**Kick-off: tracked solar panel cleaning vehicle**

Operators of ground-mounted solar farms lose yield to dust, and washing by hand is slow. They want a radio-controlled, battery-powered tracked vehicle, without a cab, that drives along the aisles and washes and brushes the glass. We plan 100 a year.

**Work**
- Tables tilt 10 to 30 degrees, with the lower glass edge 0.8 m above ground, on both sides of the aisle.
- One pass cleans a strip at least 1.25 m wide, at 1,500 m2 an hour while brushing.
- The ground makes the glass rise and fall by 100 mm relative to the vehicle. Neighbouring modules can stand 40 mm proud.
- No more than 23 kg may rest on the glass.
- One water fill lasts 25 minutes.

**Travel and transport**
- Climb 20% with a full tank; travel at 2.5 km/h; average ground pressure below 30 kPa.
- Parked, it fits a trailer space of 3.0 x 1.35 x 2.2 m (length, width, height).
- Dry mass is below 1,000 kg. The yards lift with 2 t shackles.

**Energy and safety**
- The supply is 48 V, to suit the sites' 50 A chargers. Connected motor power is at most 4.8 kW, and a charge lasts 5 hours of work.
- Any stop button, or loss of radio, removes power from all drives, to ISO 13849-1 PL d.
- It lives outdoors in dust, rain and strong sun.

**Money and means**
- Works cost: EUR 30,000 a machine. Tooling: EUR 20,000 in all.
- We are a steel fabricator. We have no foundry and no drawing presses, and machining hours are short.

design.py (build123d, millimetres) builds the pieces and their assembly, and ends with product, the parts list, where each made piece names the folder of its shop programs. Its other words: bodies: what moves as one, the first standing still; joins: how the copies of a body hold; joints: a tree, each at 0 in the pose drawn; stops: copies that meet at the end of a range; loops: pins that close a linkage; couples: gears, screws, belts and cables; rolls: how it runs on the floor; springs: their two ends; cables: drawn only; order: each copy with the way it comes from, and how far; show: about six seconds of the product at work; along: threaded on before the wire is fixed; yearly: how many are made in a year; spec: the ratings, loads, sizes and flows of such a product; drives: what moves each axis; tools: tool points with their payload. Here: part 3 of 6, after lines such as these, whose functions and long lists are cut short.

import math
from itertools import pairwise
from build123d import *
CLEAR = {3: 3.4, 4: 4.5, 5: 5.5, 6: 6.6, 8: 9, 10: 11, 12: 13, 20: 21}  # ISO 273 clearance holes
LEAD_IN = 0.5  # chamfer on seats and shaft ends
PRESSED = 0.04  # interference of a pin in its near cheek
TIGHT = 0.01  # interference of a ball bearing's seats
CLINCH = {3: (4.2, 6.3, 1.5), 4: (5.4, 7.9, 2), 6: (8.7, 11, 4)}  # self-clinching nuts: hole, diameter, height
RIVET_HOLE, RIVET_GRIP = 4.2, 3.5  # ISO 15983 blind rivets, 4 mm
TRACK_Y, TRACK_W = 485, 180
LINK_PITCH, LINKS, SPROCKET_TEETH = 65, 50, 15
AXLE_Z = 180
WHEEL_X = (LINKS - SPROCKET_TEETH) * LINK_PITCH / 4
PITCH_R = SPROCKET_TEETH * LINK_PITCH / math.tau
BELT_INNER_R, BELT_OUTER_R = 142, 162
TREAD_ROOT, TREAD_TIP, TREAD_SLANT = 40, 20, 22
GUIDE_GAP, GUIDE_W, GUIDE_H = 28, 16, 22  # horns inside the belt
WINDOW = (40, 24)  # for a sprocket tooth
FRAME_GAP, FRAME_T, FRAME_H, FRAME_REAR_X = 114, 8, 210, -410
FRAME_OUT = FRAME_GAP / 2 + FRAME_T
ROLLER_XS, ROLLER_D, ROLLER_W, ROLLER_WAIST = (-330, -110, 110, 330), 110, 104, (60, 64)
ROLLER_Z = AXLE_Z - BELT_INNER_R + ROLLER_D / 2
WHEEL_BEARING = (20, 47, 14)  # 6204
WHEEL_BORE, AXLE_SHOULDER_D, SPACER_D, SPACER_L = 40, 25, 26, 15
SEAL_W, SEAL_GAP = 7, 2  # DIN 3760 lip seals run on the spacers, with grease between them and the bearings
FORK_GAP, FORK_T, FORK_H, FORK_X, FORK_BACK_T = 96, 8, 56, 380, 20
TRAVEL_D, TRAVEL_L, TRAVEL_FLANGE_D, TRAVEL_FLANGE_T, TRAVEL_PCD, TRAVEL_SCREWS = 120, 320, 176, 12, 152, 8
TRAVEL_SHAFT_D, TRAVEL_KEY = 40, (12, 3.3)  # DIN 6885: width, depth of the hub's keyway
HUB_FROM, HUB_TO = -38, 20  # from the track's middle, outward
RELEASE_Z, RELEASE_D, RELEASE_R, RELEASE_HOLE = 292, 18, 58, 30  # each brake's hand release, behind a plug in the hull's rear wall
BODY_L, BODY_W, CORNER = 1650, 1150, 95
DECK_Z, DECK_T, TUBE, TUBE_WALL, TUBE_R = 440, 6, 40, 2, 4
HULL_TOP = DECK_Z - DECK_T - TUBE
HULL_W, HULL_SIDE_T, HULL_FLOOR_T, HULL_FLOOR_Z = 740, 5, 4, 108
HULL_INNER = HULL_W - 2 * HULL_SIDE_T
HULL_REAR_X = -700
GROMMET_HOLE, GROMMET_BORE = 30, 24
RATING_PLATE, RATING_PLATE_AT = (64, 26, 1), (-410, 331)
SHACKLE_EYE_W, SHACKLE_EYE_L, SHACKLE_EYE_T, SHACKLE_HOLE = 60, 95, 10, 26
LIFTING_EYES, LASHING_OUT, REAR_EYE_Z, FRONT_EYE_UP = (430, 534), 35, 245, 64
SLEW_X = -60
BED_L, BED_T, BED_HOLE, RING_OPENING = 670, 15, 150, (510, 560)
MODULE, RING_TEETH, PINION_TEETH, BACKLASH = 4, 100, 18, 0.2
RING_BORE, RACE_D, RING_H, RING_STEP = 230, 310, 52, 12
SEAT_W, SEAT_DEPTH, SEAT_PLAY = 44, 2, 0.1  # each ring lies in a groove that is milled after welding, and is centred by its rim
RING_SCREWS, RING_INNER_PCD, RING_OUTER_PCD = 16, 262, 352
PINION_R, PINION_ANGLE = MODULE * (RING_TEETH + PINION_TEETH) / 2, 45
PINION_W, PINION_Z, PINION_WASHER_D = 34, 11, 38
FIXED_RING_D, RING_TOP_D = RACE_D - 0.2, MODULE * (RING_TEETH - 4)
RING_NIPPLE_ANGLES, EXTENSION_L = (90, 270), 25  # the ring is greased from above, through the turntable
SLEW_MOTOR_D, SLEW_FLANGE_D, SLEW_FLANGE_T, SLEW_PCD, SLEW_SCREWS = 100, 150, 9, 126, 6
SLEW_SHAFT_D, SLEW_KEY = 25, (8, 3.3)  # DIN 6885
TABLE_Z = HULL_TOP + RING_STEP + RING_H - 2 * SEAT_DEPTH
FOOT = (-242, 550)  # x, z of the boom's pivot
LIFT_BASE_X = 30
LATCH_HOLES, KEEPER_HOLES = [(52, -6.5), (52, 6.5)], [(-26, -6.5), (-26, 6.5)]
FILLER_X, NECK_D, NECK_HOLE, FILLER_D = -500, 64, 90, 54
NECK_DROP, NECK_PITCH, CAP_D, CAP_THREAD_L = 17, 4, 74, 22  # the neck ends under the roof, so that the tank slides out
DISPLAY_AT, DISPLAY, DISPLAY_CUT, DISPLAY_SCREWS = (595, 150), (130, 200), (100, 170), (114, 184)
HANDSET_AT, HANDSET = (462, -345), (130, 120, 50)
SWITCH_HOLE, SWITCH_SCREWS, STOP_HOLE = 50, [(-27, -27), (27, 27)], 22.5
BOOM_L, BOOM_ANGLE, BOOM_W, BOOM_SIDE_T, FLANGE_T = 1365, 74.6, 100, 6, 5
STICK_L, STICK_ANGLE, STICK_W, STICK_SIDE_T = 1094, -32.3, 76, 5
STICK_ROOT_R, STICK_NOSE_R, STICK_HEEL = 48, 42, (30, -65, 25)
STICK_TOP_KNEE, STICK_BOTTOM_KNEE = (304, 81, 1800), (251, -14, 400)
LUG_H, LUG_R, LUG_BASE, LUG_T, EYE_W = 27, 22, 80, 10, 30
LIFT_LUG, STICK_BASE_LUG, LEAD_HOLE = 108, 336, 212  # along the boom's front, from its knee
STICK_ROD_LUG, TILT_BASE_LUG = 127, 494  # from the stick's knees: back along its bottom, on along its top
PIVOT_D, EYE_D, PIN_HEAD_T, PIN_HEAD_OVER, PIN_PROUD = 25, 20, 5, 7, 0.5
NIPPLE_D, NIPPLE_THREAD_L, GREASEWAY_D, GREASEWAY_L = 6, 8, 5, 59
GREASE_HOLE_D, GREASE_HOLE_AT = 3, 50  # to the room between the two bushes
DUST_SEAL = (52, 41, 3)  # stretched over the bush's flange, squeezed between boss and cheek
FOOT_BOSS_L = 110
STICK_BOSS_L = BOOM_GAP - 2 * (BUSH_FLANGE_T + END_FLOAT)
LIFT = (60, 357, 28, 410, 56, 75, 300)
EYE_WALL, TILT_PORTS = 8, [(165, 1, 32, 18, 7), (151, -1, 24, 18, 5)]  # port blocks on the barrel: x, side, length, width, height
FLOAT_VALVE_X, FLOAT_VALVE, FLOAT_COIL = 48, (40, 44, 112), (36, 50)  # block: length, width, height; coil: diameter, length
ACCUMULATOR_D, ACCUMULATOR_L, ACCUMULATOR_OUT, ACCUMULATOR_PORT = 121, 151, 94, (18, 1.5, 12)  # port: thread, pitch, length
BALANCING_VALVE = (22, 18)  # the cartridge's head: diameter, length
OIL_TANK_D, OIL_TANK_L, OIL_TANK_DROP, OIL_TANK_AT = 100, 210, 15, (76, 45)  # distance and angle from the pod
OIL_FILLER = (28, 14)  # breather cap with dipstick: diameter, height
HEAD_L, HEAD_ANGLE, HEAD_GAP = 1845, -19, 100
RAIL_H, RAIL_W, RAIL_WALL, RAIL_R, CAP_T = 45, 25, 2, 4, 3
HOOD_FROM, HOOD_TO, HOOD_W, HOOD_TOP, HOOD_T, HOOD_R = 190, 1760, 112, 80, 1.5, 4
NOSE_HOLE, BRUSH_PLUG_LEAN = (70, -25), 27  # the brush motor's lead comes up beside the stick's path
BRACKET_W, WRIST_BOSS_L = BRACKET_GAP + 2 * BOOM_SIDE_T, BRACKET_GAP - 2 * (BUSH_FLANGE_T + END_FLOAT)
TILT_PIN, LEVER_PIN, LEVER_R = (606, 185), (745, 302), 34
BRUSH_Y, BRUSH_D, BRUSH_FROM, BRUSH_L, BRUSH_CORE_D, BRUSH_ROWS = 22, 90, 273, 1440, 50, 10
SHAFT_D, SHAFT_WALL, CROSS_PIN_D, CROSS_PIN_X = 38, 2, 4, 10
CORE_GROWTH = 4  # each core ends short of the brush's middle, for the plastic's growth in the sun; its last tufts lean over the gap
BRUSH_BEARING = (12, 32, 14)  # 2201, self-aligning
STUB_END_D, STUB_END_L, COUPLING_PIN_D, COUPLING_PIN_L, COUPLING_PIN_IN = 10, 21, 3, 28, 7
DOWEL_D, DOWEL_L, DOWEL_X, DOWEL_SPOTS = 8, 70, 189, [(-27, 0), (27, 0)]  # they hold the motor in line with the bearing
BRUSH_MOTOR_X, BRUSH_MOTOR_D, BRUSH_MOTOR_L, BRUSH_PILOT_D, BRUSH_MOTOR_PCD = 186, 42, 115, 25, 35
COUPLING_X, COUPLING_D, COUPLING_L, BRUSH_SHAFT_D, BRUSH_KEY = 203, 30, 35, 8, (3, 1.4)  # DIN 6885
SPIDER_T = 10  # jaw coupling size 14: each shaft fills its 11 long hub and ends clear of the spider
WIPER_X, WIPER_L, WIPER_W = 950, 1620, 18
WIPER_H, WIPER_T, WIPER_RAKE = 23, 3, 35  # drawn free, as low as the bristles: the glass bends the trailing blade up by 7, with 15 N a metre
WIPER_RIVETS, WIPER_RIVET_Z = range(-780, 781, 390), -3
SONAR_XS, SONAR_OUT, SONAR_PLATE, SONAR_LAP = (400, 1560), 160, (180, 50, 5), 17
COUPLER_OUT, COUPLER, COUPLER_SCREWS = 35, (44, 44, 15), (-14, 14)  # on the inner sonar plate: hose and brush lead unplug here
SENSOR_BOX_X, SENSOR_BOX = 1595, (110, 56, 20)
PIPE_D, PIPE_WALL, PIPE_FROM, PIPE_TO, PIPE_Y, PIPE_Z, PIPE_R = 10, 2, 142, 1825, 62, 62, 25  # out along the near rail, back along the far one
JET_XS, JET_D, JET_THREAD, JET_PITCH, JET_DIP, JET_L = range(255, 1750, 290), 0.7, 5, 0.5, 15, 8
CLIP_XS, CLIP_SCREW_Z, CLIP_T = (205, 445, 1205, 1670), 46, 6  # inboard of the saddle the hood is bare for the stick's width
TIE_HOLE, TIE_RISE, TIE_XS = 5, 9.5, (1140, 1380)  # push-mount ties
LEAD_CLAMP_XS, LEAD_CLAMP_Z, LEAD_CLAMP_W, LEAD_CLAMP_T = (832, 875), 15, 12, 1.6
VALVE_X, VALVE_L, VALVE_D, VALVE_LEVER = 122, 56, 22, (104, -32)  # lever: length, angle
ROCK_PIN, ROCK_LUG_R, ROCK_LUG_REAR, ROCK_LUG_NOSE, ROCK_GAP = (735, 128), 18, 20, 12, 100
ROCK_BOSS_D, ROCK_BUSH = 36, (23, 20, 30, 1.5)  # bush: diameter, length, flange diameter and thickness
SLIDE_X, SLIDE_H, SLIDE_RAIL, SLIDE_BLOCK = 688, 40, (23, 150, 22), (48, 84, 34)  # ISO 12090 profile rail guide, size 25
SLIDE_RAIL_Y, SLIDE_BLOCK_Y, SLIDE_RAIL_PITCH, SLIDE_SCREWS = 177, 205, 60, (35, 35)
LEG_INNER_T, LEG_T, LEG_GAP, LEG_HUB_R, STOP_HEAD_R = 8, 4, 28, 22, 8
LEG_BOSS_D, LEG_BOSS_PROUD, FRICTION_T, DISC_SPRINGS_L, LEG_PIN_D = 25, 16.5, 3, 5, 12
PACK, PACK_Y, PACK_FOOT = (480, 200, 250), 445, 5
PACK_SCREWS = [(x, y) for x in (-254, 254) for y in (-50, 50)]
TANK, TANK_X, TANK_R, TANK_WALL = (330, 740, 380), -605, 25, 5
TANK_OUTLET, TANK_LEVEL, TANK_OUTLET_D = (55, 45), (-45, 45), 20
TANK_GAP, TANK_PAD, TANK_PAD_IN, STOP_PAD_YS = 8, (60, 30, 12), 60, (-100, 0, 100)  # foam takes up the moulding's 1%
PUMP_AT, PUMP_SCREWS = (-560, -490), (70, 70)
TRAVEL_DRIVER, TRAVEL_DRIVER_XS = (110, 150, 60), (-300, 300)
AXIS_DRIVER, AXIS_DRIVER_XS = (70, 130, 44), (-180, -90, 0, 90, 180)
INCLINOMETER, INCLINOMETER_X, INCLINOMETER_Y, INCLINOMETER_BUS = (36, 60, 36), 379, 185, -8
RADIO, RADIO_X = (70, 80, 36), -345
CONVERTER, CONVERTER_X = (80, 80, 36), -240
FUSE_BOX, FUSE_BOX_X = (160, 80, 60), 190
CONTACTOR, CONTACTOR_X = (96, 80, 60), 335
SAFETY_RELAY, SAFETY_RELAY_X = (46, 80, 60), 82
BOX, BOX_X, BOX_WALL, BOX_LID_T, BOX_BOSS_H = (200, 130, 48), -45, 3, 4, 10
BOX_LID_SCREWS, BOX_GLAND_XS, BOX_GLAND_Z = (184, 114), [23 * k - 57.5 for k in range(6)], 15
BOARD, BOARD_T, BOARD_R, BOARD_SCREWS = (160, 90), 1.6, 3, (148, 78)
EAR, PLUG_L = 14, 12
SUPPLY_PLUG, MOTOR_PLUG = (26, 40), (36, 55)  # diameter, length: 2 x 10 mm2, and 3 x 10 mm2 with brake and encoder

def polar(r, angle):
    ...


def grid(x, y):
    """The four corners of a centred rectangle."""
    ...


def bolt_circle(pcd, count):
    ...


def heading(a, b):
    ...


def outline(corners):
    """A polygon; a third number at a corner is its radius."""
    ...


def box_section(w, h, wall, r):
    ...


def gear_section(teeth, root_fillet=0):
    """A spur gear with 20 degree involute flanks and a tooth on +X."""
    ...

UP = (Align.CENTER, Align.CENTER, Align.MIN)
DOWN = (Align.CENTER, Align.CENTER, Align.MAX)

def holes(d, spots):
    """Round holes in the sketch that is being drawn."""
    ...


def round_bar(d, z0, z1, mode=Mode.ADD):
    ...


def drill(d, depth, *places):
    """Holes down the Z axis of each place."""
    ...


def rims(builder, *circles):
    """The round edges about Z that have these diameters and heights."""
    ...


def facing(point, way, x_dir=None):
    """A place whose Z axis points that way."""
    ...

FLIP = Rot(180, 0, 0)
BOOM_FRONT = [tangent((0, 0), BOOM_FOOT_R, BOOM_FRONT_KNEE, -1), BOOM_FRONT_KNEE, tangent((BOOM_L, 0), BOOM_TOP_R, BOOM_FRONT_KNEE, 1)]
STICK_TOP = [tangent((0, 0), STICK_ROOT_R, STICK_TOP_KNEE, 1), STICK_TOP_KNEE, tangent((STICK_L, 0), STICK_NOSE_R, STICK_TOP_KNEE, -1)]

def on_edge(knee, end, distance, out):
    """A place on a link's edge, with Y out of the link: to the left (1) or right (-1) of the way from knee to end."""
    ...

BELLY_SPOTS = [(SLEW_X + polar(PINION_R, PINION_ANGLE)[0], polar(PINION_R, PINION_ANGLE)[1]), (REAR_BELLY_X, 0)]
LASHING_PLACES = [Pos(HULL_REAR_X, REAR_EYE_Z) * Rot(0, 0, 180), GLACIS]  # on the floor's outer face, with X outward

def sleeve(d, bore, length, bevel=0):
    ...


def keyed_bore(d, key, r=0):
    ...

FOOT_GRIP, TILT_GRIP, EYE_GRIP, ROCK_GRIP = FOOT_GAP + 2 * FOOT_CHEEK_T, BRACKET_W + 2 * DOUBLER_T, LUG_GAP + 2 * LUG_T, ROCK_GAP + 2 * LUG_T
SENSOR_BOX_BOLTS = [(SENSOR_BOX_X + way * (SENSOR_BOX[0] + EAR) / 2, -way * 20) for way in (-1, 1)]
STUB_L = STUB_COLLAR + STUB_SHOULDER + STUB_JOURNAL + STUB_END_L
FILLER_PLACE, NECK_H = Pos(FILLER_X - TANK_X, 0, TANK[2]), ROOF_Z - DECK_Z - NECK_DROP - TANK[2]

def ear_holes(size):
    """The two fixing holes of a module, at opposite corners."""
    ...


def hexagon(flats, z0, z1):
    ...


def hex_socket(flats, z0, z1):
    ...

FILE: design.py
def make_clinch_nut(d):
    shank, body, height = CLINCH[d]
    with BuildPart() as nut:
        round_bar(shank, -0.9, 0)
        round_bar(body, 0, height)
        Hole(d / 2)
    return nut.part


def make_round(d, length):
    with BuildPart() as bar:
        round_bar(d, -length, 0)
    return bar.part


def make_dowel():  # ISO 8734, m6
    with BuildPart() as dowel:
        round_bar(DOWEL_D + TIGHT, 0, DOWEL_L)
        chamfer(dowel.edges().filter_by(GeomType.CIRCLE), LEAD_IN)
    return dowel.part


BEARING_CORNER = 0.3


def make_inner_ring(bore, outside, width):
    return sleeve(bore + 0.32 * (outside - bore), bore, width, BEARING_CORNER)


def make_outer_ring(bore, outside, width):
    return sleeve(outside, bore + 0.32 * (outside - bore) + 0.1, width, BEARING_CORNER)


def make_wheel_seal():
    outside = WHEEL_BEARING[1] + TIGHT
    with BuildPart() as seal:
        add(sleeve(outside, SPACER_D, SEAL_W, LEAD_IN))
        with BuildSketch():  # the hollow behind its lips
            Circle(outside / 2 - 2)
            Circle(SPACER_D / 2 + 2.5, mode=Mode.SUBTRACT)
        extrude(amount=SEAL_W - 2, mode=Mode.SUBTRACT)
    return seal.part


def make_dust_seal():
    with BuildPart() as seal:
        add(sleeve(*DUST_SEAL))
        chamfer(rims(seal, (DUST_SEAL[0], DUST_SEAL[2])), DUST_SEAL[2] / 2)  # leads it in between the cheeks
    return seal.part


def make_rock_bush():
    d, length, flange_d, flange_t = ROCK_BUSH
    with BuildPart() as bush:
        round_bar(d + PRESSED, -length, 0)
        round_bar(flange_d, 0, flange_t)
        Hole(EYE_D / 2)
        chamfer(rims(bush, (d + PRESSED, -length), (EYE_D, flange_t)), LEAD_IN)
    return bush.part


BRUSH_RACE_R = 13


def make_aligning_inner_ring():
    bore, _, width = BRUSH_BEARING
    with BuildPart() as ring:
        add(sleeve(2 * BRUSH_RACE_R + 2, bore, width, BEARING_CORNER))
        with Locations((0, 0, width / 2)):
            Sphere(BRUSH_RACE_R, mode=Mode.INTERSECT)  # with its two rows of balls
    return ring.part


def make_aligning_outer_ring():
    bore, outside, width = BRUSH_BEARING
    with BuildPart() as ring:
        add(sleeve(outside, bore, width, BEARING_CORNER))
        with Locations((0, 0, width / 2)):
            Sphere(BRUSH_RACE_R + 0.05, mode=Mode.SUBTRACT)
    return ring.part


WASHER_T = 2.5


def make_wide_washer():  # ISO 7093 M10
    return sleeve(30, 10.5, WASHER_T)


def make_grease_nipple():  # DIN 71412 A M6
    with BuildPart() as nipple:
        round_bar(6, -5, 0)
        hexagon(7, 0, 3)
        round_bar(4.5, 3, 7)
        with Locations((0, 0, 8)):
            Sphere(3.2)
    return nipple.part


def make_nipple_extension():
    with BuildPart() as extension:
        round_bar(NIPPLE_D, -6, 0)
        hexagon(8, 0, EXTENSION_L)
        drill(NIPPLE_D, NIPPLE_THREAD_L, Pos(0, 0, EXTENSION_L))
        Hole(GREASE_HOLE_D / 2)
    return extension.part


def make_release_plug():
    with BuildPart() as bung:
        round_bar(RELEASE_HOLE + 5, 0, 2)
        round_bar(RELEASE_HOLE, -HULL_FLOOR_T, 0)
        round_bar(RELEASE_HOLE + 1.6, -HULL_FLOOR_T - 2, -HULL_FLOOR_T)  # bead
        round_bar(RELEASE_HOLE - 6, -HULL_FLOOR_T - 2, 0, Mode.SUBTRACT)
    return bung.part


def make_grommet(wall, hole=GROMMET_HOLE, bore=GROMMET_BORE):
    with BuildPart() as grommet:
        round_bar(hole + 5, -wall - 1.5, -wall)
        round_bar(hole, -wall, 0)
        round_bar(hole + 5, 0, 1.5)
        Hole(bore / 2)
    return grommet.part


def make_tie():
    """A cable tie on a push mount; the leads run along X."""
    with BuildPart() as tie:
        round_bar(10, 0, 3)
        stem, barb, grip = TIE_HOLE / 2 - 0.2, TIE_HOLE / 2 + 0.6, RAIL_WALL + 0.1
        half = [(stem, 0), (stem, -grip), (barb, -grip), (1, -grip - 2.5)]
        with BuildSketch(Plane.XZ):  # arrowhead, whose wings spring out behind the sheet
            Polygon(*half[::-1], *((-x, z) for x, z in half), align=None)
        extrude(amount=0.7, both=True)
        with BuildSketch(Plane.YZ):
            with Locations((0, TIE_RISE)):
                Circle(TIE_RISE - 2)
                Circle(TIE_RISE - 3.3, mode=Mode.SUBTRACT)
        extrude(amount=2.3, both=True)
    return tie.part


def make_lead_clamp():
    """A rubber-lined P-clip; the leads run along X."""
    with BuildPart() as clamp:
        with BuildSketch(Plane.YZ):
            Rectangle(LEAD_CLAMP_Z + 6, LEAD_CLAMP_T, align=(Align.MAX, Align.MIN))
            with Locations((0, TIE_RISE)):
                Circle(TIE_RISE - 0.5)
                Circle(TIE_RISE - 3.3, mode=Mode.SUBTRACT)
        extrude(amount=LEAD_CLAMP_W / 2, both=True)
        drill(CLEAR[3], LEAD_CLAMP_T, (0, -LEAD_CLAMP_Z, LEAD_CLAMP_T))
    return clamp.part


def make_tank_pad():
    with BuildPart() as pad:
        Box(*TANK_PAD, align=UP)
    return pad.part


def make_wiper():
    """X along the head, Y up, Z astern, from the middle of the near rail's underside."""
    base, edge = RIVET_GRIP - RAIL_WALL, WIPER_W / 2
    root = (edge - WIPER_T / math.cos(math.radians(WIPER_RAKE)), -base)
    lip, across_lip = (root[0] + (WIPER_H - base) * math.tan(math.radians(WIPER_RAKE)), -WIPER_H), polar(WIPER_T, WIPER_RAKE)
    with BuildPart() as wiper:
        with BuildSketch(Plane.ZY):
            add(outline([(-edge, 0), (-edge, -base), (*root, 2), lip, (lip[0] + across_lip[0], lip[1] + across_lip[1]), (edge, -base), (edge, 0)]))
        extrude(amount=WIPER_L / 2, both=True)
        drill(RIVET_HOLE, base, *(facing((x, 0, WIPER_RIVET_Z), (0, 1, 0)) for x in WIPER_RIVETS))
    return wiper.part


def make_rating_plate():
    with BuildPart() as plate:
        with BuildSketch():
            RectangleRounded(*RATING_PLATE[:2], 2)
        extrude(amount=RATING_PLATE[2])
    return plate.part


LEG_SHOULDER = FRICTION_T + LEG_INNER_T + DISC_SPRINGS_L


def make_shoulder_screw():  # ISO 7379
    with BuildPart() as screw:
        round_bar(10, -16, 0)
        round_bar(LEG_PIN_D, 0, LEG_SHOULDER)
        round_bar(18, LEG_SHOULDER, LEG_SHOULDER + 9)
        hex_socket(6, LEG_SHOULDER + 4, LEG_SHOULDER + 9)
    return screw.part


# ---------------------------------------------------------------- bought units
def link_place(links):
    """On the belt, so many links from its rear end over the top: X along it, Y outward from the wheels' centre line."""
    run, quarter = links * LINK_PITCH % (LINKS * LINK_PITCH), math.pi * PITCH_R / 2
    if run > LINKS * LINK_PITCH / 2:
        return Rot(0, 0, 180) * link_place(links - LINKS / 2)
    straight = min(max(run - quarter, 0), 2 * WHEEL_X)
    return Pos(straight - WHEEL_X, 0) * Rot(0, 0, 90 - math.degrees((run - straight) / PITCH_R))


def tread_bar(side):
    root, tip = BELT_OUTER_R - 4, AXLE_Z + 2
    with BuildPart() as bar:
        for z, x in ((WINDOW[1] / 2 + 2, TREAD_SLANT / 2), (TRACK_W / 2, -TREAD_SLANT / 2)):
            with BuildSketch(Plane.XY.offset(side * z)):
                Polygon((x - TREAD_ROOT / 2, root), (x + TREAD_ROOT / 2, root), (x + TREAD_TIP / 2, tip), (x - TREAD_TIP / 2, tip), align=None)
        loft()
    return bar.part


def make_track():
    horn = outline([(-9, BELT_INNER_R + 2), (-5, BELT_INNER_R - GUIDE_H), (5, BELT_INNER_R - GUIDE_H), (9, BELT_INNER_R + 2)])
    bars, links = {side: tread_bar(side) for side in (-1, 1)}, range(LINKS)
    with BuildPart() as track:
        with BuildSketch():
            SlotCenterToCenter(2 * WHEEL_X, 2 * BELT_OUTER_R)
            SlotCenterToCenter(2 * WHEEL_X, 2 * BELT_INNER_R, mode=Mode.SUBTRACT)
        extrude(amount=TRACK_W / 2, both=True)
        add([link_place(k + 0.25 + side / 4) * bars[side] for k in links for side in (-1, 1)])
        with BuildSketch():
            SlotCenterToCenter(2 * WHEEL_X, 2 * AXLE_Z)
        extrude(amount=TRACK_W, both=True, mode=Mode.INTERSECT)
        horns = [link_place(k + 0.5) * Pos(0, 0, z) * horn.face() for k in links for z in (GUIDE_GAP / 2, -GUIDE_GAP / 2 - GUIDE_W)]
        extrude(horns, GUIDE_W, dir=(0, 0, 1))
        with Locations(*(link_place(k) * Pos(0, PITCH_R) for k in links)):
            Box(WINDOW[0], 2 * (AXLE_Z - PITCH_R), WINDOW[1], mode=Mode.SUBTRACT)
    return track.part


def plug(*places, d=16, length=PLUG_L):
    """A keyed, sealed plug on its socket, standing up the Z axis of each place."""
    with Locations(*places):
        Cylinder(d / 2, length, align=UP)


def keyed_shaft(d, key, z0, z1, thread):
    round_bar(d - 0.02, z0, z1)
    with Locations((0, 0, z0 + 3)):
        Box(d / 2 + key[1] - 0.3, key[0] - 0.02, z1 - z0 - 6, align=(Align.MIN, Align.CENTER, Align.MIN))
    drill(thread, 26, Pos(0, 0, z1))


SHAFT_SEAT = 30  # how deep an output shaft is drawn in its gearbox
TRAVEL_SHOULDER = HUB_FROM + FRAME_GAP / 2
TRAVEL_SHAFT_END = HUB_TO + FRAME_GAP / 2 - 1
TRAVEL_PLUG = facing((-12, 0, -TRAVEL_L - MOTOR_PLUG[0] / 2 - 2), (1, 0, 0))  # angled, it points forward


def make_travel_motor():
    with BuildPart() as case:
        round_bar(TRAVEL_FLANGE_D, 0, TRAVEL_FLANGE_T)
        round_bar(TRAVEL_D, -135, 0)  # three planetary stages
        round_bar(TRAVEL_D - 20, -145, -135)
        round_bar(TRAVEL_D - 14, -265, -145)  # motor
        with PolarLocations(TRAVEL_D / 2 - 6, 16):
            with Locations((0, 0, -205)):
                Box(10, 4, 116)
        round_bar(TRAVEL_D - 24, -TRAVEL_L, -265)  # brake and encoder
        with Locations(facing((0, 0, -RELEASE_Z), (-1, 0, 0))):  # a half turn of this cam screw holds the brake off, for towing
            round_bar(RELEASE_D, 0, RELEASE_R)
            drill(8, 8, Pos(0, 0, RELEASE_R))
        plug(FLIP * Pos(0, 0, TRAVEL_L), d=MOTOR_PLUG[0] - 4, length=MOTOR_PLUG[0] + 4)
        plug(TRAVEL_PLUG, d=MOTOR_PLUG[0], length=MOTOR_PLUG[1])
        drill(CLEAR[8], TRAVEL_FLANGE_T, *((x, y, TRAVEL_FLANGE_T) for x, y in bolt_circle(TRAVEL_PCD, TRAVEL_SCREWS)))
        drill(50.1, TRAVEL_FLANGE_T + SHAFT_SEAT, Pos(0, 0, TRAVEL_FLANGE_T))
    return case.part


def make_travel_shaft():
    with BuildPart() as shaft:
        round_bar(50, -SHAFT_SEAT, TRAVEL_SHOULDER)
        keyed_shaft(TRAVEL_SHAFT_D, TRAVEL_KEY, TRAVEL_SHOULDER, TRAVEL_SHAFT_END, 12)
    return shaft.part


SLEW_FLANGE_Z = -BED_T - SLEW_FLANGE_T
SLEW_PLUG = facing((37, 0, -212), (1, 0, 0))
SLEW_SHAFT_END = PINION_Z + PINION_W - 1

def make_slew_motor():
    """It hangs under the bed, and comes out downward with its pinion."""
    with BuildPart() as case:
        round_bar(SLEW_FLANGE_D, SLEW_FLANGE_Z, -BED_T)
        drill(CLEAR[8], SLEW_FLANGE_T, *((x, y, -BED_T) for x, y in bolt_circle(SLEW_PCD, SLEW_SCREWS)))
        round_bar(SLEW_MOTOR_D - 0.04, -137, 0)  # pilot and three planetary stages
        round_bar(76, -227, -137)  # motor
        round_bar(70, -267, -227)  # brake and encoder
        plug(SLEW_PLUG)
        drill(35.1, SHAFT_SEAT, (0, 0))
    return case.part


def make_slew_shaft():
    with BuildPart() as shaft:
        round_bar(35, -SHAFT_SEAT, PINION_Z)
        keyed_shaft(SLEW_SHAFT_D, SLEW_KEY, PINION_Z, SLEW_SHAFT_END, 10)
    return shaft.part


RACE_Z, BALL_D, RING_COUNTERBORE = (RING_H + RING_STEP) / 2, 20, 15
RING_PORTS = [Pos(*polar(RING_OUTER_PCD / 2, angle - PINION_ANGLE), RING_H + RING_STEP) for angle in RING_NIPPLE_ANGLES]  # they feed the race


def make_fixed_ring():
    with BuildPart() as ring:
        add(sleeve(FIXED_RING_D, RING_BORE, RING_H))
        with Locations((0, 0, RACE_Z)):
            Torus(RACE_D / 2, BALL_D / 2)  # the row of balls
        with Locations(*((x, y, RING_H) for x, y in bolt_circle(RING_INNER_PCD, RING_SCREWS))):
            CounterBoreHole(CLEAR[12] / 2, 10, RING_COUNTERBORE)
    return ring.part


def make_toothed_ring():
    with BuildPart() as ring:
        extrude(Pos(0, 0, RING_STEP) * gear_section(RING_TEETH), RING_H - RING_STEP, dir=(0, 0, 1))
        round_bar(RING_TOP_D, RING_H, RING_H + RING_STEP)
        Hole(RACE_D / 2)
        with Locations((0, 0, RACE_Z)):
            Torus(RACE_D / 2, BALL_D / 2 + 0.1, mode=Mode.SUBTRACT)
        drill(12, 26, *((x, y, RING_H + RING_STEP) for x, y in bolt_circle(RING_OUTER_PCD, RING_SCREWS)))
        drill(NIPPLE_D, NIPPLE_THREAD_L, *RING_PORTS)
    return ring.part


def pod_place(actuator, beside):
    """The rear end of an actuator's power pack, which lies in front of the barrel or beside it; Z runs along it."""
    offset = (actuator[0] + actuator[4]) / 2 - 2
    return facing((actuator[5], 0, -offset) if beside else (actuator[5], -offset, 0), (1, 0, 0), (0, 0, -1) if beside else (0, -1, 0))


def eye(d):
    Cylinder(d / 2 + EYE_WALL, EYE_W)
    Cylinder(d / 2, EYE_W, mode=Mode.SUBTRACT)


def make_barrel(actuator, beside, ports=()):
    """Barrel with motor, pump block and oil tank; X runs from its eye to the rod's."""
    d, end, rod_d, _, pod_d, pod_from, pod_to = actuator
    pod_l, cap = pod_to - pod_from, 42
    with BuildPart() as barrel:
        with Locations(Plane.YZ):
            round_bar(EYE_W - 4, EYE_D / 2 + 1, cap)
            round_bar(d, cap, end - 8)
            round_bar(d - 5, end - 8, end)
            round_bar(rod_d + 0.1, cap + 3, end, Mode.SUBTRACT)
        eye(EYE_D)
        for x, side, length, width, height in ports:
            with Locations((x, side * d / 2)):
                Box(length, 2 * height, width)
        with Locations(pod_place(actuator, beside)):
            round_bar(pod_d, 0, pod_l - 10)
            round_bar(pod_d - 12, pod_l - 10, pod_l)
            with Locations((0, 0, 0.48 * pod_l)):
                Box(pod_d + 8, pod_d + 6, 30)
            plug(FLIP, d=14)
    return barrel.part


ACCUMULATOR_PLACE = facing((FLOAT_VALVE_X + FLOAT_VALVE[0], 0, ACCUMULATOR_OUT), (1, 0, 0))
FLOAT_COIL_PLACE = facing((FLOAT_VALVE_X + FLOAT_VALVE[0] / 2, -FLOAT_VALVE[1] / 2, FLOAT_VALVE[2] / 2), (0, -1, 0))
FLOAT_COIL_PLUG = FLOAT_COIL_PLACE * Pos(0, 0, FLOAT_COIL[1])
BALANCING_VALVE_PLACE = facing((FLOAT_VALVE_X + FLOAT_VALVE[0] / 2, FLOAT_VALVE[1] / 2, ACCUMULATOR_OUT), (0, 1, 0))
OIL_TANK_PLACE = pod_place(LIFT, True) * Pos(*polar(*OIL_TANK_AT), -OIL_TANK_DROP)


def make_lift_barrel():
    with BuildPart() as barrel:
        add(make_barrel(LIFT, beside=True))
        with Locations((FLOAT_VALVE_X, 0, LIFT[2] / 2 + 4)):
            Box(*FLOAT_VALVE[:2], FLOAT_VALVE[2] - LIFT[2] / 2 - 4, align=(Align.MIN, Align.CENTER, Align.MIN))
        plug(FLOAT_COIL_PLACE, d=FLOAT_COIL[0], length=FLOAT_COIL[1])
        plug(FLOAT_COIL_PLUG, d=12)
        with Locations(BALANCING_VALVE_PLACE):
            round_bar(BALANCING_VALVE[0], 0, BALANCING_VALVE[1])
        with Locations(OIL_TANK_PLACE):
            round_bar(OIL_TANK_D, 0, OIL_TANK_L)
            round_bar(OIL_FILLER[0], OIL_TANK_L, OIL_TANK_L + OIL_FILLER[1])
        drill(ACCUMULATOR_PORT[0], ACCUMULATOR_PORT[2] + 4, ACCUMULATOR_PLACE)
    return barrel.part


def make_accumulator():
    neck, cap = 16, 12
    with BuildPart() as vessel:
        round_bar(ACCUMULATOR_D, neck, ACCUMULATOR_L - cap)
        fillet(vessel.edges().filter_by(GeomType.CIRCLE), 0.4 * ACCUMULATOR_D)
        round_bar(ACCUMULATOR_PORT[0], -ACCUMULATOR_PORT[2], 0)
        hexagon(30, 0, neck + 2)
        round_bar(24, ACCUMULATOR_L - cap, ACCUMULATOR_L)  # gas valve
    return vessel.part


def make_piston_rod(actuator, bore=EYE_D):
    with BuildPart() as rod:
        with Locations(Plane.YZ):
            round_bar(actuator[2], -actuator[3], -bore / 2 - 1)
        eye(bore)
    return rod.part


def slide_profile(play=0):
    """The rail's section, with its two raceways: X across it, Y up from its base."""
    w, h = SLIDE_RAIL[0] / 2 + play, SLIDE_RAIL[2] + play
    half = [(w, 0), (w, 8), (w - 3, 11), (w - 3, 14), (w, 17), (w, h)]
    return outline([*half, *((-x, y) for x, y in half[::-1])])


SLIDE_RAIL_TAPS, SLIDE_SENSOR = (-SLIDE_RAIL_PITCH, 0, SLIDE_RAIL_PITCH), facing((-18, -SLIDE_BLOCK[1] / 2, SLIDE_H - 9), (0, -1, 0))


def make_float_rail():
    with BuildPart() as slide:
        with BuildSketch(Plane.XZ):
            add(slide_profile())
        extrude(amount=SLIDE_RAIL[1] / 2, both=True)
        drill(6, 12, *(Pos(0, y) * FLIP for y in SLIDE_RAIL_TAPS))
    return slide.part


def make_float_block():
    w, length, h = SLIDE_BLOCK
    with BuildPart() as slide:
        with Locations((0, 0, SLIDE_H)):
            Box(w, length, h, align=DOWN)
        with BuildSketch(Plane.XZ):
            add(slide_profile(0.05))
        extrude(amount=length, both=True, mode=Mode.SUBTRACT)
        drill(6, 8, *((x, y, SLIDE_H) for x, y in grid(*SLIDE_SCREWS)))
        plug(SLIDE_SENSOR, d=10)
    return slide.part


BRUSH_MOTOR_PLUG = Rot(0, 0, BRUSH_PLUG_LEAN) * facing((0, BRUSH_MOTOR_D / 2 - 5, 66), (0, 1, 0))


def make_brush_motor():
    with BuildPart() as case:
        round_bar(BRUSH_MOTOR_D, 0, 42)  # planetary gearhead
        round_bar(BRUSH_MOTOR_D - 2, 42, BRUSH_MOTOR_L)
        round_bar(BRUSH_PILOT_D - 0.04, -2, 0)
        plug(BRUSH_MOTOR_PLUG, d=12)
        round_bar(BRUSH_SHAFT_D + 0.1, -2, SHAFT_SEAT, Mode.SUBTRACT)
        drill(4, 9, *(Pos(x, y) * FLIP for x, y in bolt_circle(BRUSH_MOTOR_PCD, 4)))
    return case.part


def make_brush_shaft():
    with BuildPart() as shaft:
        round_bar(BRUSH_SHAFT_D - 0.02, -28, SHAFT_SEAT)
        with Locations((0, 0, -27)):
            Box(BRUSH_SHAFT_D / 2 + BRUSH_KEY[1] - 0.2, BRUSH_KEY[0] - 0.02, 12, align=(Align.MAX, Align.CENTER, Align.MIN))
    return shaft.part


COUPLING_PIN_Z = BRUSH_FROM - STUB_L + COUPLING_PIN_IN - COUPLING_X


def make_coupling():
    bore_l = (COUPLING_L - SPIDER_T) / 2
    with BuildPart() as coupling:
        round_bar(COUPLING_D, 0, COUPLING_L)
        extrude(keyed_bore(BRUSH_SHAFT_D, BRUSH_KEY), bore_l, mode=Mode.SUBTRACT)
        round_bar(STUB_END_D, COUPLING_L - bore_l, COUPLING_L, Mode.SUBTRACT)
        drill(COUPLING_PIN_D, COUPLING_D, facing((COUPLING_D / 2, 0, COUPLING_PIN_Z), (1, 0, 0)))
    return coupling.part


def make_brush_section():
    length, bare = BRUSH_L / 2, 2 * CROSS_PIN_X
    rows = [polar(r, 360 * k / BRUSH_ROWS + a) for k in range(BRUSH_ROWS)
        for r, a in ((BRUSH_CORE_D / 2 + 1, -9), (BRUSH_D / 2, -10), (BRUSH_D / 2, 10), (BRUSH_CORE_D / 2 + 1, 9))]
    with BuildPart() as brush:
        add(Solid.extrude_linear_with_rotation(Pos(0, 0, bare) * outline(rows).face(), (0, 0, bare), (0, 0, length - bare), 72))
        round_bar(BRUSH_CORE_D, 0, bare)
        Hole(SHAFT_D / 2 + 0.2)
        drill(CROSS_PIN_D, BRUSH_CORE_D, facing((BRUSH_CORE_D / 2, 0, CROSS_PIN_X), (1, 0, 0)))
        with Locations((0, 0, length)):
            Cone(BRUSH_CORE_D / 2 + 2, BRUSH_D / 2 - 2, CORE_GROWTH, align=DOWN, mode=Mode.SUBTRACT)
    return brush.part


SONAR_L, SONAR_FACE = 41, 17
SONAR_SOCKET = facing((-8, 0, SONAR_L - SONAR_FACE - 8), (-1, 0, 0))


def make_sonar():
    """Screwed down through its plate, and locked by its nut; the origin is the plate's top."""
    with BuildPart() as sonar:
        round_bar(18, -SONAR_FACE, SONAR_L - SONAR_FACE)
        hexagon(24, 0, 4)
        plug(SONAR_SOCKET, d=10)
    return sonar.part


def module(size, plugs_above, plugs_below, finned=False):
    """A potted unit on a base plate with two ears; its plugs stand on its upper and lower face."""
    w, h, depth = size
    with BuildPart() as unit:
        with BuildSketch():
            RectangleRounded(w, h + 2 * EAR, 4)
            holes(CLEAR[4], ear_holes(size))
        extrude(amount=3)
        Box(w, h, depth, align=UP)
        if finned:
            with Locations((0, 0, depth)):
                with GridLocations(12, 0, w // 12, 1):
                    Box(6, h, FIN_H, align=DOWN, mode=Mode.SUBTRACT)
        else:
            chamfer(unit.edges().group_by(Axis.Z)[-1], 3)
        plug(*(facing((x, way * h / 2, depth / 2), (0, way, 0)) for way, xs in ((1, plugs_above), (-1, plugs_below)) for x in xs))
    return unit.part


DRIVER_SUPPLY, DRIVER_BUS, FUSE_WAYS = 10, -20, range(-60, 61, 30)
TRAVEL_WAYS, TRAVEL_SUPPLY, TRAVEL_OUTPUT, FIN_H = [(-45, -24), (45, -24)], (0, 45), (0, -35), 8
FUSE_STUD_XS, LIVE_STUD, LIVE_TAP = range(-60, 61, 30), (48, 24), (15, 24)


def make_travel_driver():
    with BuildPart() as driver:
        add(module(TRAVEL_DRIVER, (DRIVER_BUS,), (), finned=True))
        for spot, (d, length) in ((TRAVEL_SUPPLY, SUPPLY_PLUG), (TRAVEL_OUTPUT, MOTOR_PLUG)):
            plug(Pos(*spot, TRAVEL_DRIVER[2] - FIN_H), d=d, length=length + FIN_H)
    return driver.part


def make_axis_driver():
    return module(AXIS_DRIVER, (DRIVER_SUPPLY, DRIVER_BUS), (0,), finned=True)


def make_chassis_inclinometer():
    return module(INCLINOMETER, (INCLINOMETER_BUS,), ())


RADIO_BUS, RADIO_STOP, RADIO_COAX = -15, 15, -15


def make_radio():
    return module(RADIO, (RADIO_COAX,), (RADIO_BUS, RADIO_STOP))


AERIAL_STUD = 20


def make_aerial():
    with BuildPart() as aerial:
        round_bar(16, -AERIAL_STUD, 0)
        round_bar(36, 0, 12)
        with Locations((0, 0, 12)):
            Cone(16, 12, 73, align=UP)
        fillet(aerial.edges().group_by(Axis.Z)[-1], 8)
    return aerial.part


RELAY_PLUGS = [Pos(x, y, SAFETY_RELAY[2]) for y in (26, 0, -26) for x in (-11, 11)][:5]


def make_safety_relay():
    with BuildPart() as relay:
        add(module(SAFETY_RELAY, (), (0,)))
        plug(*RELAY_PLUGS, d=14)
    return relay.part


def make_converter():
    return module(CONVERTER, (), (-10, 15), finned=True)


def make_fuse_box():
    with BuildPart() as box:
        add(module(FUSE_BOX, (), FUSE_WAYS))
        plug(*(Pos(x, 0, FUSE_BOX[2]) for x in FUSE_STUD_XS), d=18)
        plug(Pos(*LIVE_STUD, FUSE_BOX[2]), d=12)
        plug(*(Pos(*way, FUSE_BOX[2]) for way in TRAVEL_WAYS), d=SUPPLY_PLUG[0], length=SUPPLY_PLUG[1])
    return box.part


def make_contactor():
    with BuildPart() as contactor:
        add(module(CONTACTOR, (), (8,)))
        plug(*(Pos(x, 0, CONTACTOR[2]) for x in (-15, 15)), d=18)
        plug(Pos(*LIVE_TAP, CONTACTOR[2]), d=12)
    return contactor.part


def make_control_box():
    w, h, depth = BOX
    with BuildPart() as box:
        with BuildSketch():
            RectangleRounded(w, h + 2 * EAR, 4)
            holes(CLEAR[4], ear_holes(BOX))
        extrude(amount=BOX_WALL)
        extrude(box_section(w, h, BOX_WALL, 5), depth)
        with Locations(*grid(*BOX_LID_SCREWS)):
            Cylinder(6.5, depth, align=UP)
        with Locations(*grid(*BOARD_SCREWS)):
            Cylinder(3.5, BOX_BOSS_H, align=UP)
        drill(4, 12, *((x, y, depth) for x, y in grid(*BOX_LID_SCREWS)))
        drill(3, 7, *((x, y, BOX_BOSS_H) for x, y in grid(*BOARD_SCREWS)))
        glands = [facing((x, -h / 2, BOX_GLAND_Z), (0, -1, 0)) for x in BOX_GLAND_XS]
        plug(*glands, d=15)
        drill(7, PLUG_L + BOX_WALL, *(gland * Pos(0, 0, PLUG_L) for gland in glands))
    return box.part


def make_control_lid():
    with BuildPart() as lid:
        with BuildSketch():
            RectangleRounded(*BOX[:2], 5)
            holes(CLEAR[4], grid(*BOX_LID_SCREWS))
        extrude(amount=BOX_LID_T)
    return lid.part


PACK_PLUGS = [facing((PACK[0] / 2, y, PACK[2] - 40), (1, 0, 0)) for y in (-25, 25)]


def make_battery_pack():
    with BuildPart() as pack:
        Box(*PACK, align=UP)
        fillet(pack.edges().filter_by(Axis.Z) + pack.edges().group_by(Axis.Z)[-1], 8)
        with BuildSketch():
            RectangleRounded(PACK[0] + 56, PACK[1] - 40, 6)
            holes(CLEAR[6], PACK_SCREWS)
        extrude(amount=PACK_FOOT)
        plug(*PACK_PLUGS, d=22)
    return pack.part


PUMP_Z, PUMP_FOOT = 45, 4
PUMP_INLET, PUMP_OUTLET = facing((75, 0, PUMP_Z + 32), (0, 0, 1)), facing((100, 0, PUMP_Z), (1, 0, 0))
PUMP_PLUG = facing((-40, 0, PUMP_Z + 26), (0, 0, 1))


def make_water_pump():
    with BuildPart() as pump:
        with BuildSketch():
            RectangleRounded(PUMP_SCREWS[0] + 16, PUMP_SCREWS[1] + 16, 6)
            holes(CLEAR[5], grid(*PUMP_SCREWS))
        extrude(amount=PUMP_FOOT)
        Box(50, 36, PUMP_Z, align=UP)
        with Locations(facing((0, 0, PUMP_Z), (1, 0, 0))):
            round_bar(56, -70, 50)  # motor
            round_bar(68, 50, 100)  # diaphragm head
        plug(PUMP_INLET, PUMP_OUTLET, PUMP_PLUG, d=14)
    return pump.part


PLUG_TIGHT = 1.5  # of rubber in the tank's holes


def make_tank_outlet():
    with BuildPart() as fitting:
        round_bar(TANK_OUTLET_D + PLUG_TIGHT, -TANK_WALL - 8, 0)
        round_bar(32, 0, 5)
        round_bar(12, 5, 20)
        Hole(4)
    return fitting.part


LEVEL_STEM_D = 12


def make_level_seal():
    with BuildPart() as seal:
        round_bar(TANK_OUTLET_D + PLUG_TIGHT, -TANK_WALL - 8, 0)
        round_bar(32, 0, 2)
        Hole(LEVEL_STEM_D / 2)
    return seal.part


def make_level_switch():
    with BuildPart() as switch:
        round_bar(17, -75, -TANK_WALL - 8)  # hinged float
        round_bar(LEVEL_STEM_D, -TANK_WALL - 8, 2)
        round_bar(28, 2, 5)
        plug(Pos(0, 0, 5), d=12)
    return switch.part


def make_filler_neck():
    with BuildPart() as neck:
        round_bar(FILLER_D, -TANK_WALL, 0)
        round_bar(NECK_D + 6, 0, 4)
        round_bar(NECK_D, 4, NECK_H)
        Hole(FILLER_D / 2 - 3)
        chamfer(rims(neck, (NECK_D, NECK_H), (FILLER_D, -TANK_WALL)), 1)
    return neck.part


def make_filler_cap():
    """The origin is where its gasket bears on the neck."""
    top, pocket = NECK_DROP + 4, 16
    with BuildPart() as cap:
        round_bar(CAP_D, -CAP_THREAD_L, top)
        chamfer(rims(cap, (CAP_D, top)), 1.5)
        round_bar(NECK_D, -CAP_THREAD_L, 0, Mode.SUBTRACT)
        drill(CAP_D - 8, pocket, Pos(0, 0, top))
        with Locations((0, 0, top - pocket)):
            Box(CAP_D - 6, 8, pocket, align=UP)  # grip
    return cap.part


def make_display():
    with BuildPart() as display:
        with BuildSketch():
            RectangleRounded(*DISPLAY, 8)
            holes(CLEAR[4], grid(*DISPLAY_SCREWS))
        extrude(amount=3)
        with BuildSketch():
            RectangleRounded(*DISPLAY_CUT, 4)
        extrude(amount=-25)
        with Locations((0, 0, 3)):
            Box(DISPLAY_CUT[0] - 10, DISPLAY_CUT[1] - 15, 1.5, align=DOWN, mode=Mode.SUBTRACT)  # screen
        plug(FLIP * Pos(0, 0, 25), d=12)
    return display.part


def make_handset():
    w, depth, h = HANDSET
    with BuildPart() as handset:
        with BuildSketch():
            RectangleRounded(w - 10, depth - 10, 10)
        with BuildSketch(Plane.XY.offset(h - 12)):
            RectangleRounded(w, depth, 14)
        with BuildSketch(Plane.XY.offset(h)):
            RectangleRounded(w - 4, depth - 4, 12)
        loft(ruled=True)
        with Locations((0, -32, h)):
            Box(76, 34, 2, align=DOWN, mode=Mode.SUBTRACT)  # screen
        with Locations((-36, 20, h), (36, 20, h)):  # joysticks
            Cone(16, 8, 7, align=UP)
            Cylinder(5, 18, align=UP)
        with Locations((0, 36, h)):  # stop button
            Cylinder(10, 12, align=UP)
    return handset.part


def panel_switch():
    """A flange and a body that passes the panel, with two plugs behind."""
    with BuildPart() as switch:
        with BuildSketch():
            RectangleRounded(70, 70, 6)
            holes(CLEAR[4], SWITCH_SCREWS)
        extrude(amount=4)
        round_bar(SWITCH_HOLE - 1, -40, 0)
        plug(*(FLIP * Pos(0, y, 40) for y in (-12, 12)), d=18)
    return switch.part


def make_isolator():
    with BuildPart() as isolator:
        add(panel_switch())
        round_bar(48, 4, 12)
        with Locations((0, 0, 12)):
            Box(14, 48, 14, align=UP)  # knob
    return isolator.part


SOCKET_PILOT = FLIP * Pos(16, 0, 40)


def make_charge_socket():
    with BuildPart() as socket:
        add(panel_switch())
        round_bar(52, 4, 18)  # cap
        chamfer(rims(socket, (52, 18)), 3)
        plug(SOCKET_PILOT, d=10)
    return socket.part


def make_stop_button():
    with BuildPart() as button:
        round_bar(22, -45, 0)
        round_bar(30, 0, 14)
        round_bar(40, 14, 28)
        fillet(rims(button, (40, 28)), 7)
    return button.part


def make_latch():
    with BuildPart() as latch:
        with BuildSketch():
            with Locations((5, 0)):
                RectangleRounded(54, 26, 4, align=(Align.MIN, Align.CENTER))
            holes(RIVET_HOLE, LATCH_HOLES)
        extrude(amount=1.5)
        with BuildSketch(Plane.XZ):  # lever
            add(outline([(7, 1.5), (45, 1.5), (46, 8, 1), (16, 13, 5), (7, 9, 3)]))
        extrude(amount=8, both=True)
        with BuildSketch(Plane.XY.offset(4)):  # bail
            with Locations((6, 0)):
                add(box_section(46, 23, 3, 5))
        extrude(amount=3)
    return latch.part


def make_keeper():
    with BuildPart() as keeper:
        with BuildSketch():
            with Locations((-3, 0)):
                RectangleRounded(30, 24, 4, align=(Align.MAX, Align.CENTER))
            holes(RIVET_HOLE, KEEPER_HOLES)
        extrude(amount=1.5)
        with BuildSketch(Plane.XZ):  # hook
            add(outline([(-14, 1.5), (-4, 1.5), (-9, 10, 2), (-14, 10, 1)]))
        extrude(amount=6, both=True)
    return keeper.part


# CAN with supply, float sensor, inner and outer distance sensor
SENSOR_PLUGS = [*(facing((-SENSOR_BOX[0] / 2, y, SENSOR_BOX[2] / 2), (-1, 0, 0)) for y in (-6, 7, 20)),
    facing((SONAR_XS[1] - SENSOR_BOX_X, SENSOR_BOX[1] / 2, SENSOR_BOX[2] / 2), (0, 1, 0))]


def make_sensor_box():
    length, width, height = SENSOR_BOX
    with BuildPart() as box:
        with BuildSketch():
            RectangleRounded(length + 2 * EAR, width, 4)
            holes(CLEAR[3], [(x - SENSOR_BOX_X, -z) for x, z in SENSOR_BOX_BOLTS])
        extrude(amount=3)
        Box(length, width, height, align=UP)
        chamfer(box.edges().group_by(Axis.Z)[-1], 4)
        plug(*SENSOR_PLUGS, d=10)
    return box.part


# Hose and brush lead
COUPLER_INLETS, COUPLER_OUTLETS = ([facing((way * COUPLER[0] / 2, y, COUPLER[2] / 2), (way, 0, 0)) for y in (-10, 10)] for way in (1, -1))


def make_head_coupler():
    with BuildPart() as coupler:
        with BuildSketch():
            RectangleRounded(*COUPLER[:2], 1)
            holes(CLEAR[4], [(x, 0) for x in COUPLER_SCREWS])
        extrude(amount=COUPLER[2])
        plug(*COUPLER_INLETS, *COUPLER_OUTLETS, d=13)
    return coupler.part


def make_pipe_clip():
    """Hangs from the hood's top, where its origin is, at its screw."""
    reach, drop = CLIP_SCREW_Z - PIPE_Z, PIPE_Y - HOOD_TOP
    wall = CLIP_SCREW_Z - HOOD_W / 2
    with BuildPart() as clip:
        with BuildSketch(Plane.YZ):
            add(outline([(5, 0), (5, CLIP_T, 1), (reach - 9, CLIP_T, 6), (reach - 9, drop - 9, 6), (wall, drop - 9), (wall, 0)]))
            holes(PIPE_D, [(reach, drop)])
        extrude(amount=9, both=True)
        drill(CLEAR[3], CLIP_T, Pos(0, 0, CLIP_T))
    return clip.part


def make_pipe_cap():
    with BuildPart() as cap:
        hexagon(17, -15, -1)  # nut
        round_bar(14, -1, 3)
        hexagon(15, 3, 9)
        round_bar(PIPE_D, -15, 0, Mode.SUBTRACT)
    return cap.part


def make_nozzle():
    with BuildPart() as nozzle:
        round_bar(JET_THREAD, -PIPE_WALL - 0.5, 0)
        hexagon(8, 0, JET_L - 3)
        round_bar(6, JET_L - 3, JET_L)
        round_bar(2.5, -PIPE_WALL - 0.5, JET_L - 2, Mode.SUBTRACT)
        Hole(JET_D / 2)
        with Locations((0, 0, JET_L)):
            Box(6, 1, 1, align=DOWN, mode=Mode.SUBTRACT)  # the slit that spreads the fan
    return nozzle.part


VALVE_STEM, VALVE_STEM_D, VALVE_BALL_D, VALVE_PLAY = 17, 9, 15, 0.1  # the ball's seat holds the stem in


def make_valve_body():
    with BuildPart() as valve:
        with Locations(Plane.YZ):
            round_bar(VALVE_D, -VALVE_L / 2 + 12, VALVE_L / 2 - 12)
            round_bar(VALVE_D - 4, -VALVE_L / 2, VALVE_L / 2)
            round_bar(PIPE_D - 2 * PIPE_WALL, -VALVE_L / 2, VALVE_L / 2, Mode.SUBTRACT)
            round_bar(PIPE_D, PIPE_FROM - VALVE_X, VALVE_L / 2, Mode.SUBTRACT)
        round_bar(14, 6, VALVE_STEM)
        round_bar(VALVE_STEM_D + VALVE_PLAY, 0, VALVE_STEM, Mode.SUBTRACT)
        Sphere((VALVE_BALL_D + VALVE_PLAY) / 2, rotation=(0, 0, 90), mode=Mode.SUBTRACT)
    return valve.part


def make_valve_lever():
    length, angle = VALVE_LEVER
    with BuildPart() as lever:
        Sphere(VALVE_BALL_D / 2, rotation=(0, 0, 90))
        round_bar(VALVE_STEM_D, 0, VALVE_STEM)
        with Locations(Plane.YZ):
            round_bar(PIPE_D - 2 * PIPE_WALL, -VALVE_BALL_D, VALVE_BALL_D, Mode.SUBTRACT)
        with BuildSketch(Plane.XY.offset(VALVE_STEM)):
            SlotCenterPoint(polar(length / 2, angle), (0, 0), 15)
        extrude(amount=3)
    return lever.part


# ---------------------------------------------------------------- places; the near (right-hand) side comes first
SIDES = (-1, 1)


def across(x, y, z, way=-1):
    """A place whose Z axis runs across the vehicle; with way -1 its Y axis is up."""
    return facing((x, y, z), (0, way, 0), (1, 0, 0))


def pair(place, gap, t):
    """Two plates, that far apart about the place."""
    return [place * Pos(0, 0, gap / 2), place * Pos(0, 0, -gap / 2 - t)]


def ends(place, length):
    """Both ends of a length about the place, each with Z outward."""
    return [place * Pos(0, 0, length / 2), place * FLIP * Pos(0, 0, length / 2)]


def spots(places, pattern, z=0):
    return [place * Pos(x, y, z) for place in places for x, y in pattern]


def raised(places, z):
    return spots(places, [(0, 0)], z)


def on_tracks(xs, z):
    """In the middle of each track, with Z outward."""
    return [across(x, side * TRACK_Y, z, side) for side in SIDES for x in xs]

def wall(angle, distance, z=DECK_Z):
    """On a face of the body: X outward, Y up."""
    return Rot(0, 0, angle) * across(distance, 0, z)


def point(place, x=0, y=0, z=0):
    return tuple((place * Pos(x, y, z)).position)


def direction(place, x=0, y=0, z=1):
    return tuple(Vector(point(place, x, y, z)) - place.position)


def aimed(base, tip):
    """An actuator's barrel and rod between two pins."""
    (x0, _, z0), (x1, _, z1) = point(base), point(tip)
    turn = Rot(0, 0, heading((x0, z0), (x1, z1)))
    return across(x0, 0, z0) * turn, across(x1, 0, z1) * turn


MIDDLE, DECK, RIM_Z = across(0, 0, 0), Pos(0, 0, DECK_Z), HULL_TOP + TUBE / 2
CORNER_ANGLES = (45, 135, 225, 315)
CORNERS = [Pos(x * (BODY_L - CORNER) / 2, y * (BODY_W - CORNER) / 2) * wall(angle, 0)
    for angle, (x, y) in zip(CORNER_ANGLES, ((1, 1), (-1, 1), (-1, -1), (1, -1)))]
JOIST_XS = (HULL_REAR_X + TUBE / 2, SLEW_X - (BED_L - TUBE) / 2, SLEW_X + (BED_L - TUBE) / 2)

SPROCKETS, IDLERS = on_tracks([-WHEEL_X], AXLE_Z), on_tracks([WHEEL_X], AXLE_Z)
ROLLERS, GUARDS = on_tracks(ROLLER_XS, ROLLER_Z), raised(on_tracks([0], AXLE_Z), FRAME_OUT)
TRAVEL_MOTORS = raised(SPROCKETS, -FRAME_GAP / 2)
AXLES = [(roller, FRAME_GAP) for roller in ROLLERS] + [(idler, FORK_GAP) for idler in IDLERS]
SPACERS = [end for place, length in AXLES for end in ends(place, length - 2 * SPACER_L)]
WHEEL_BEARINGS = raised(SPACERS, -WHEEL_BEARING[2])
GUIDE_BUSHES = [end for idler in IDLERS for end in ends(idler, FORK_GAP + 2 * FORK_T)]


def on_rods(x):
    """On each track's tensioning rod, with Z forward and Y up."""
    return [facing((x, side * TRACK_Y, AXLE_Z), (1, 0, 0), (0, 1, 0)) for side in SIDES]


BED, RING = Pos(SLEW_X, 0, HULL_TOP), Pos(SLEW_X, 0, HULL_TOP - SEAT_DEPTH)
SLEW_MOTOR = BED * Pos(*polar(PINION_R, PINION_ANGLE))
PINION = SLEW_MOTOR * Rot(0, 0, PINION_ANGLE + 180 + 180 / PINION_TEETH)
LIFTING_PLACES = [facing((SLEW_X + x, y - SHACKLE_EYE_T / 2, HULL_TOP + SHACKLE_EYE_L), (0, 1, 0), (0, 0, 1)) for x, y in grid(*LIFTING_EYES)]
LASHING_EYES = [eye_place for place in LASHING_PLACES
    for eye_place in pair(MIDDLE * place * Pos(LASHING_OUT, 0), HULL_INNER - 2 * SHACKLE_EYE_T, SHACKLE_EYE_T)]
BELLIES = [Pos(*spot, HULL_FLOOR_Z) for spot in BELLY_SPOTS]
TOOTHED_RING = RING * Rot(0, 0, PINION_ANGLE)
EXTENSIONS = [TOOTHED_RING * port for port in RING_PORTS]
TABLE = Pos(SLEW_X, 0, TABLE_Z)

FOOT_AXIS = across(FOOT[0], 0, FOOT[1])
BOOM = FOOT_AXIS * Rot(0, 0, BOOM_ANGLE)
STICK = BOOM * Pos(BOOM_L, 0) * Rot(0, 0, STICK_ANGLE - BOOM_ANGLE)
TILT_AXIS = STICK * Pos(STICK_L, 0)
HEAD = TILT_AXIS * Rot(0, 0, HEAD_ANGLE - STICK_ANGLE) * Pos(-TILT_PIN[0], -TILT_PIN[1])
LIFT_BASE, LEVER, ROCK_AXIS = across(LIFT_BASE_X, 0, FOOT[1]), HEAD * Pos(*LEVER_PIN), HEAD * Pos(*ROCK_PIN)
LIFT_TIP = BOOM * on_edge(*BOOM_FRONT[1:], LIFT_LUG, -1) * Pos(0, LUG_H)
STICK_BASE = BOOM * on_edge(*BOOM_FRONT[1:], STICK_BASE_LUG, -1) * Pos(0, LUG_H)
STICK_TIP = STICK * on_edge(STICK_BOTTOM_KNEE, STICK_HEEL, STICK_ROD_LUG, 1) * Pos(0, LUG_H)
TILT_BASE = STICK * on_edge(*STICK_TOP[1:], TILT_BASE_LUG, 1) * Pos(0, LUG_H)
LUGS = [LIFT_TIP, STICK_BASE, STICK_TIP, TILT_BASE]
LIFT_BARREL, LIFT_ROD = aimed(LIFT_BASE, LIFT_TIP)
STICK_BARREL, STICK_ROD = aimed(STICK_BASE, STICK_TIP)
TILT_BARREL, TILT_ROD = aimed(TILT_BASE, LEVER)
BUSHES = ends(BOOM, FOOT_BOSS_L) + ends(STICK, STICK_BOSS_L) + ends(TILT_AXIS, WRIST_BOSS_L)
PINS = [(FOOT_AXIS, FOOT_GRIP), (STICK, BOOM_W), (TILT_AXIS, TILT_GRIP), *((eye_place, EYE_GRIP) for eye_place in (LIFT_BASE, *LUGS)),
    (LEVER, BRACKET_W), (ROCK_AXIS, ROCK_GRIP)]
PIN_HEADS, PIN_WASHERS = [ends(*pin_place)[0] for pin_place in PINS], raised([ends(*pin_place)[1] for pin_place in PINS], PIN_PROUD)
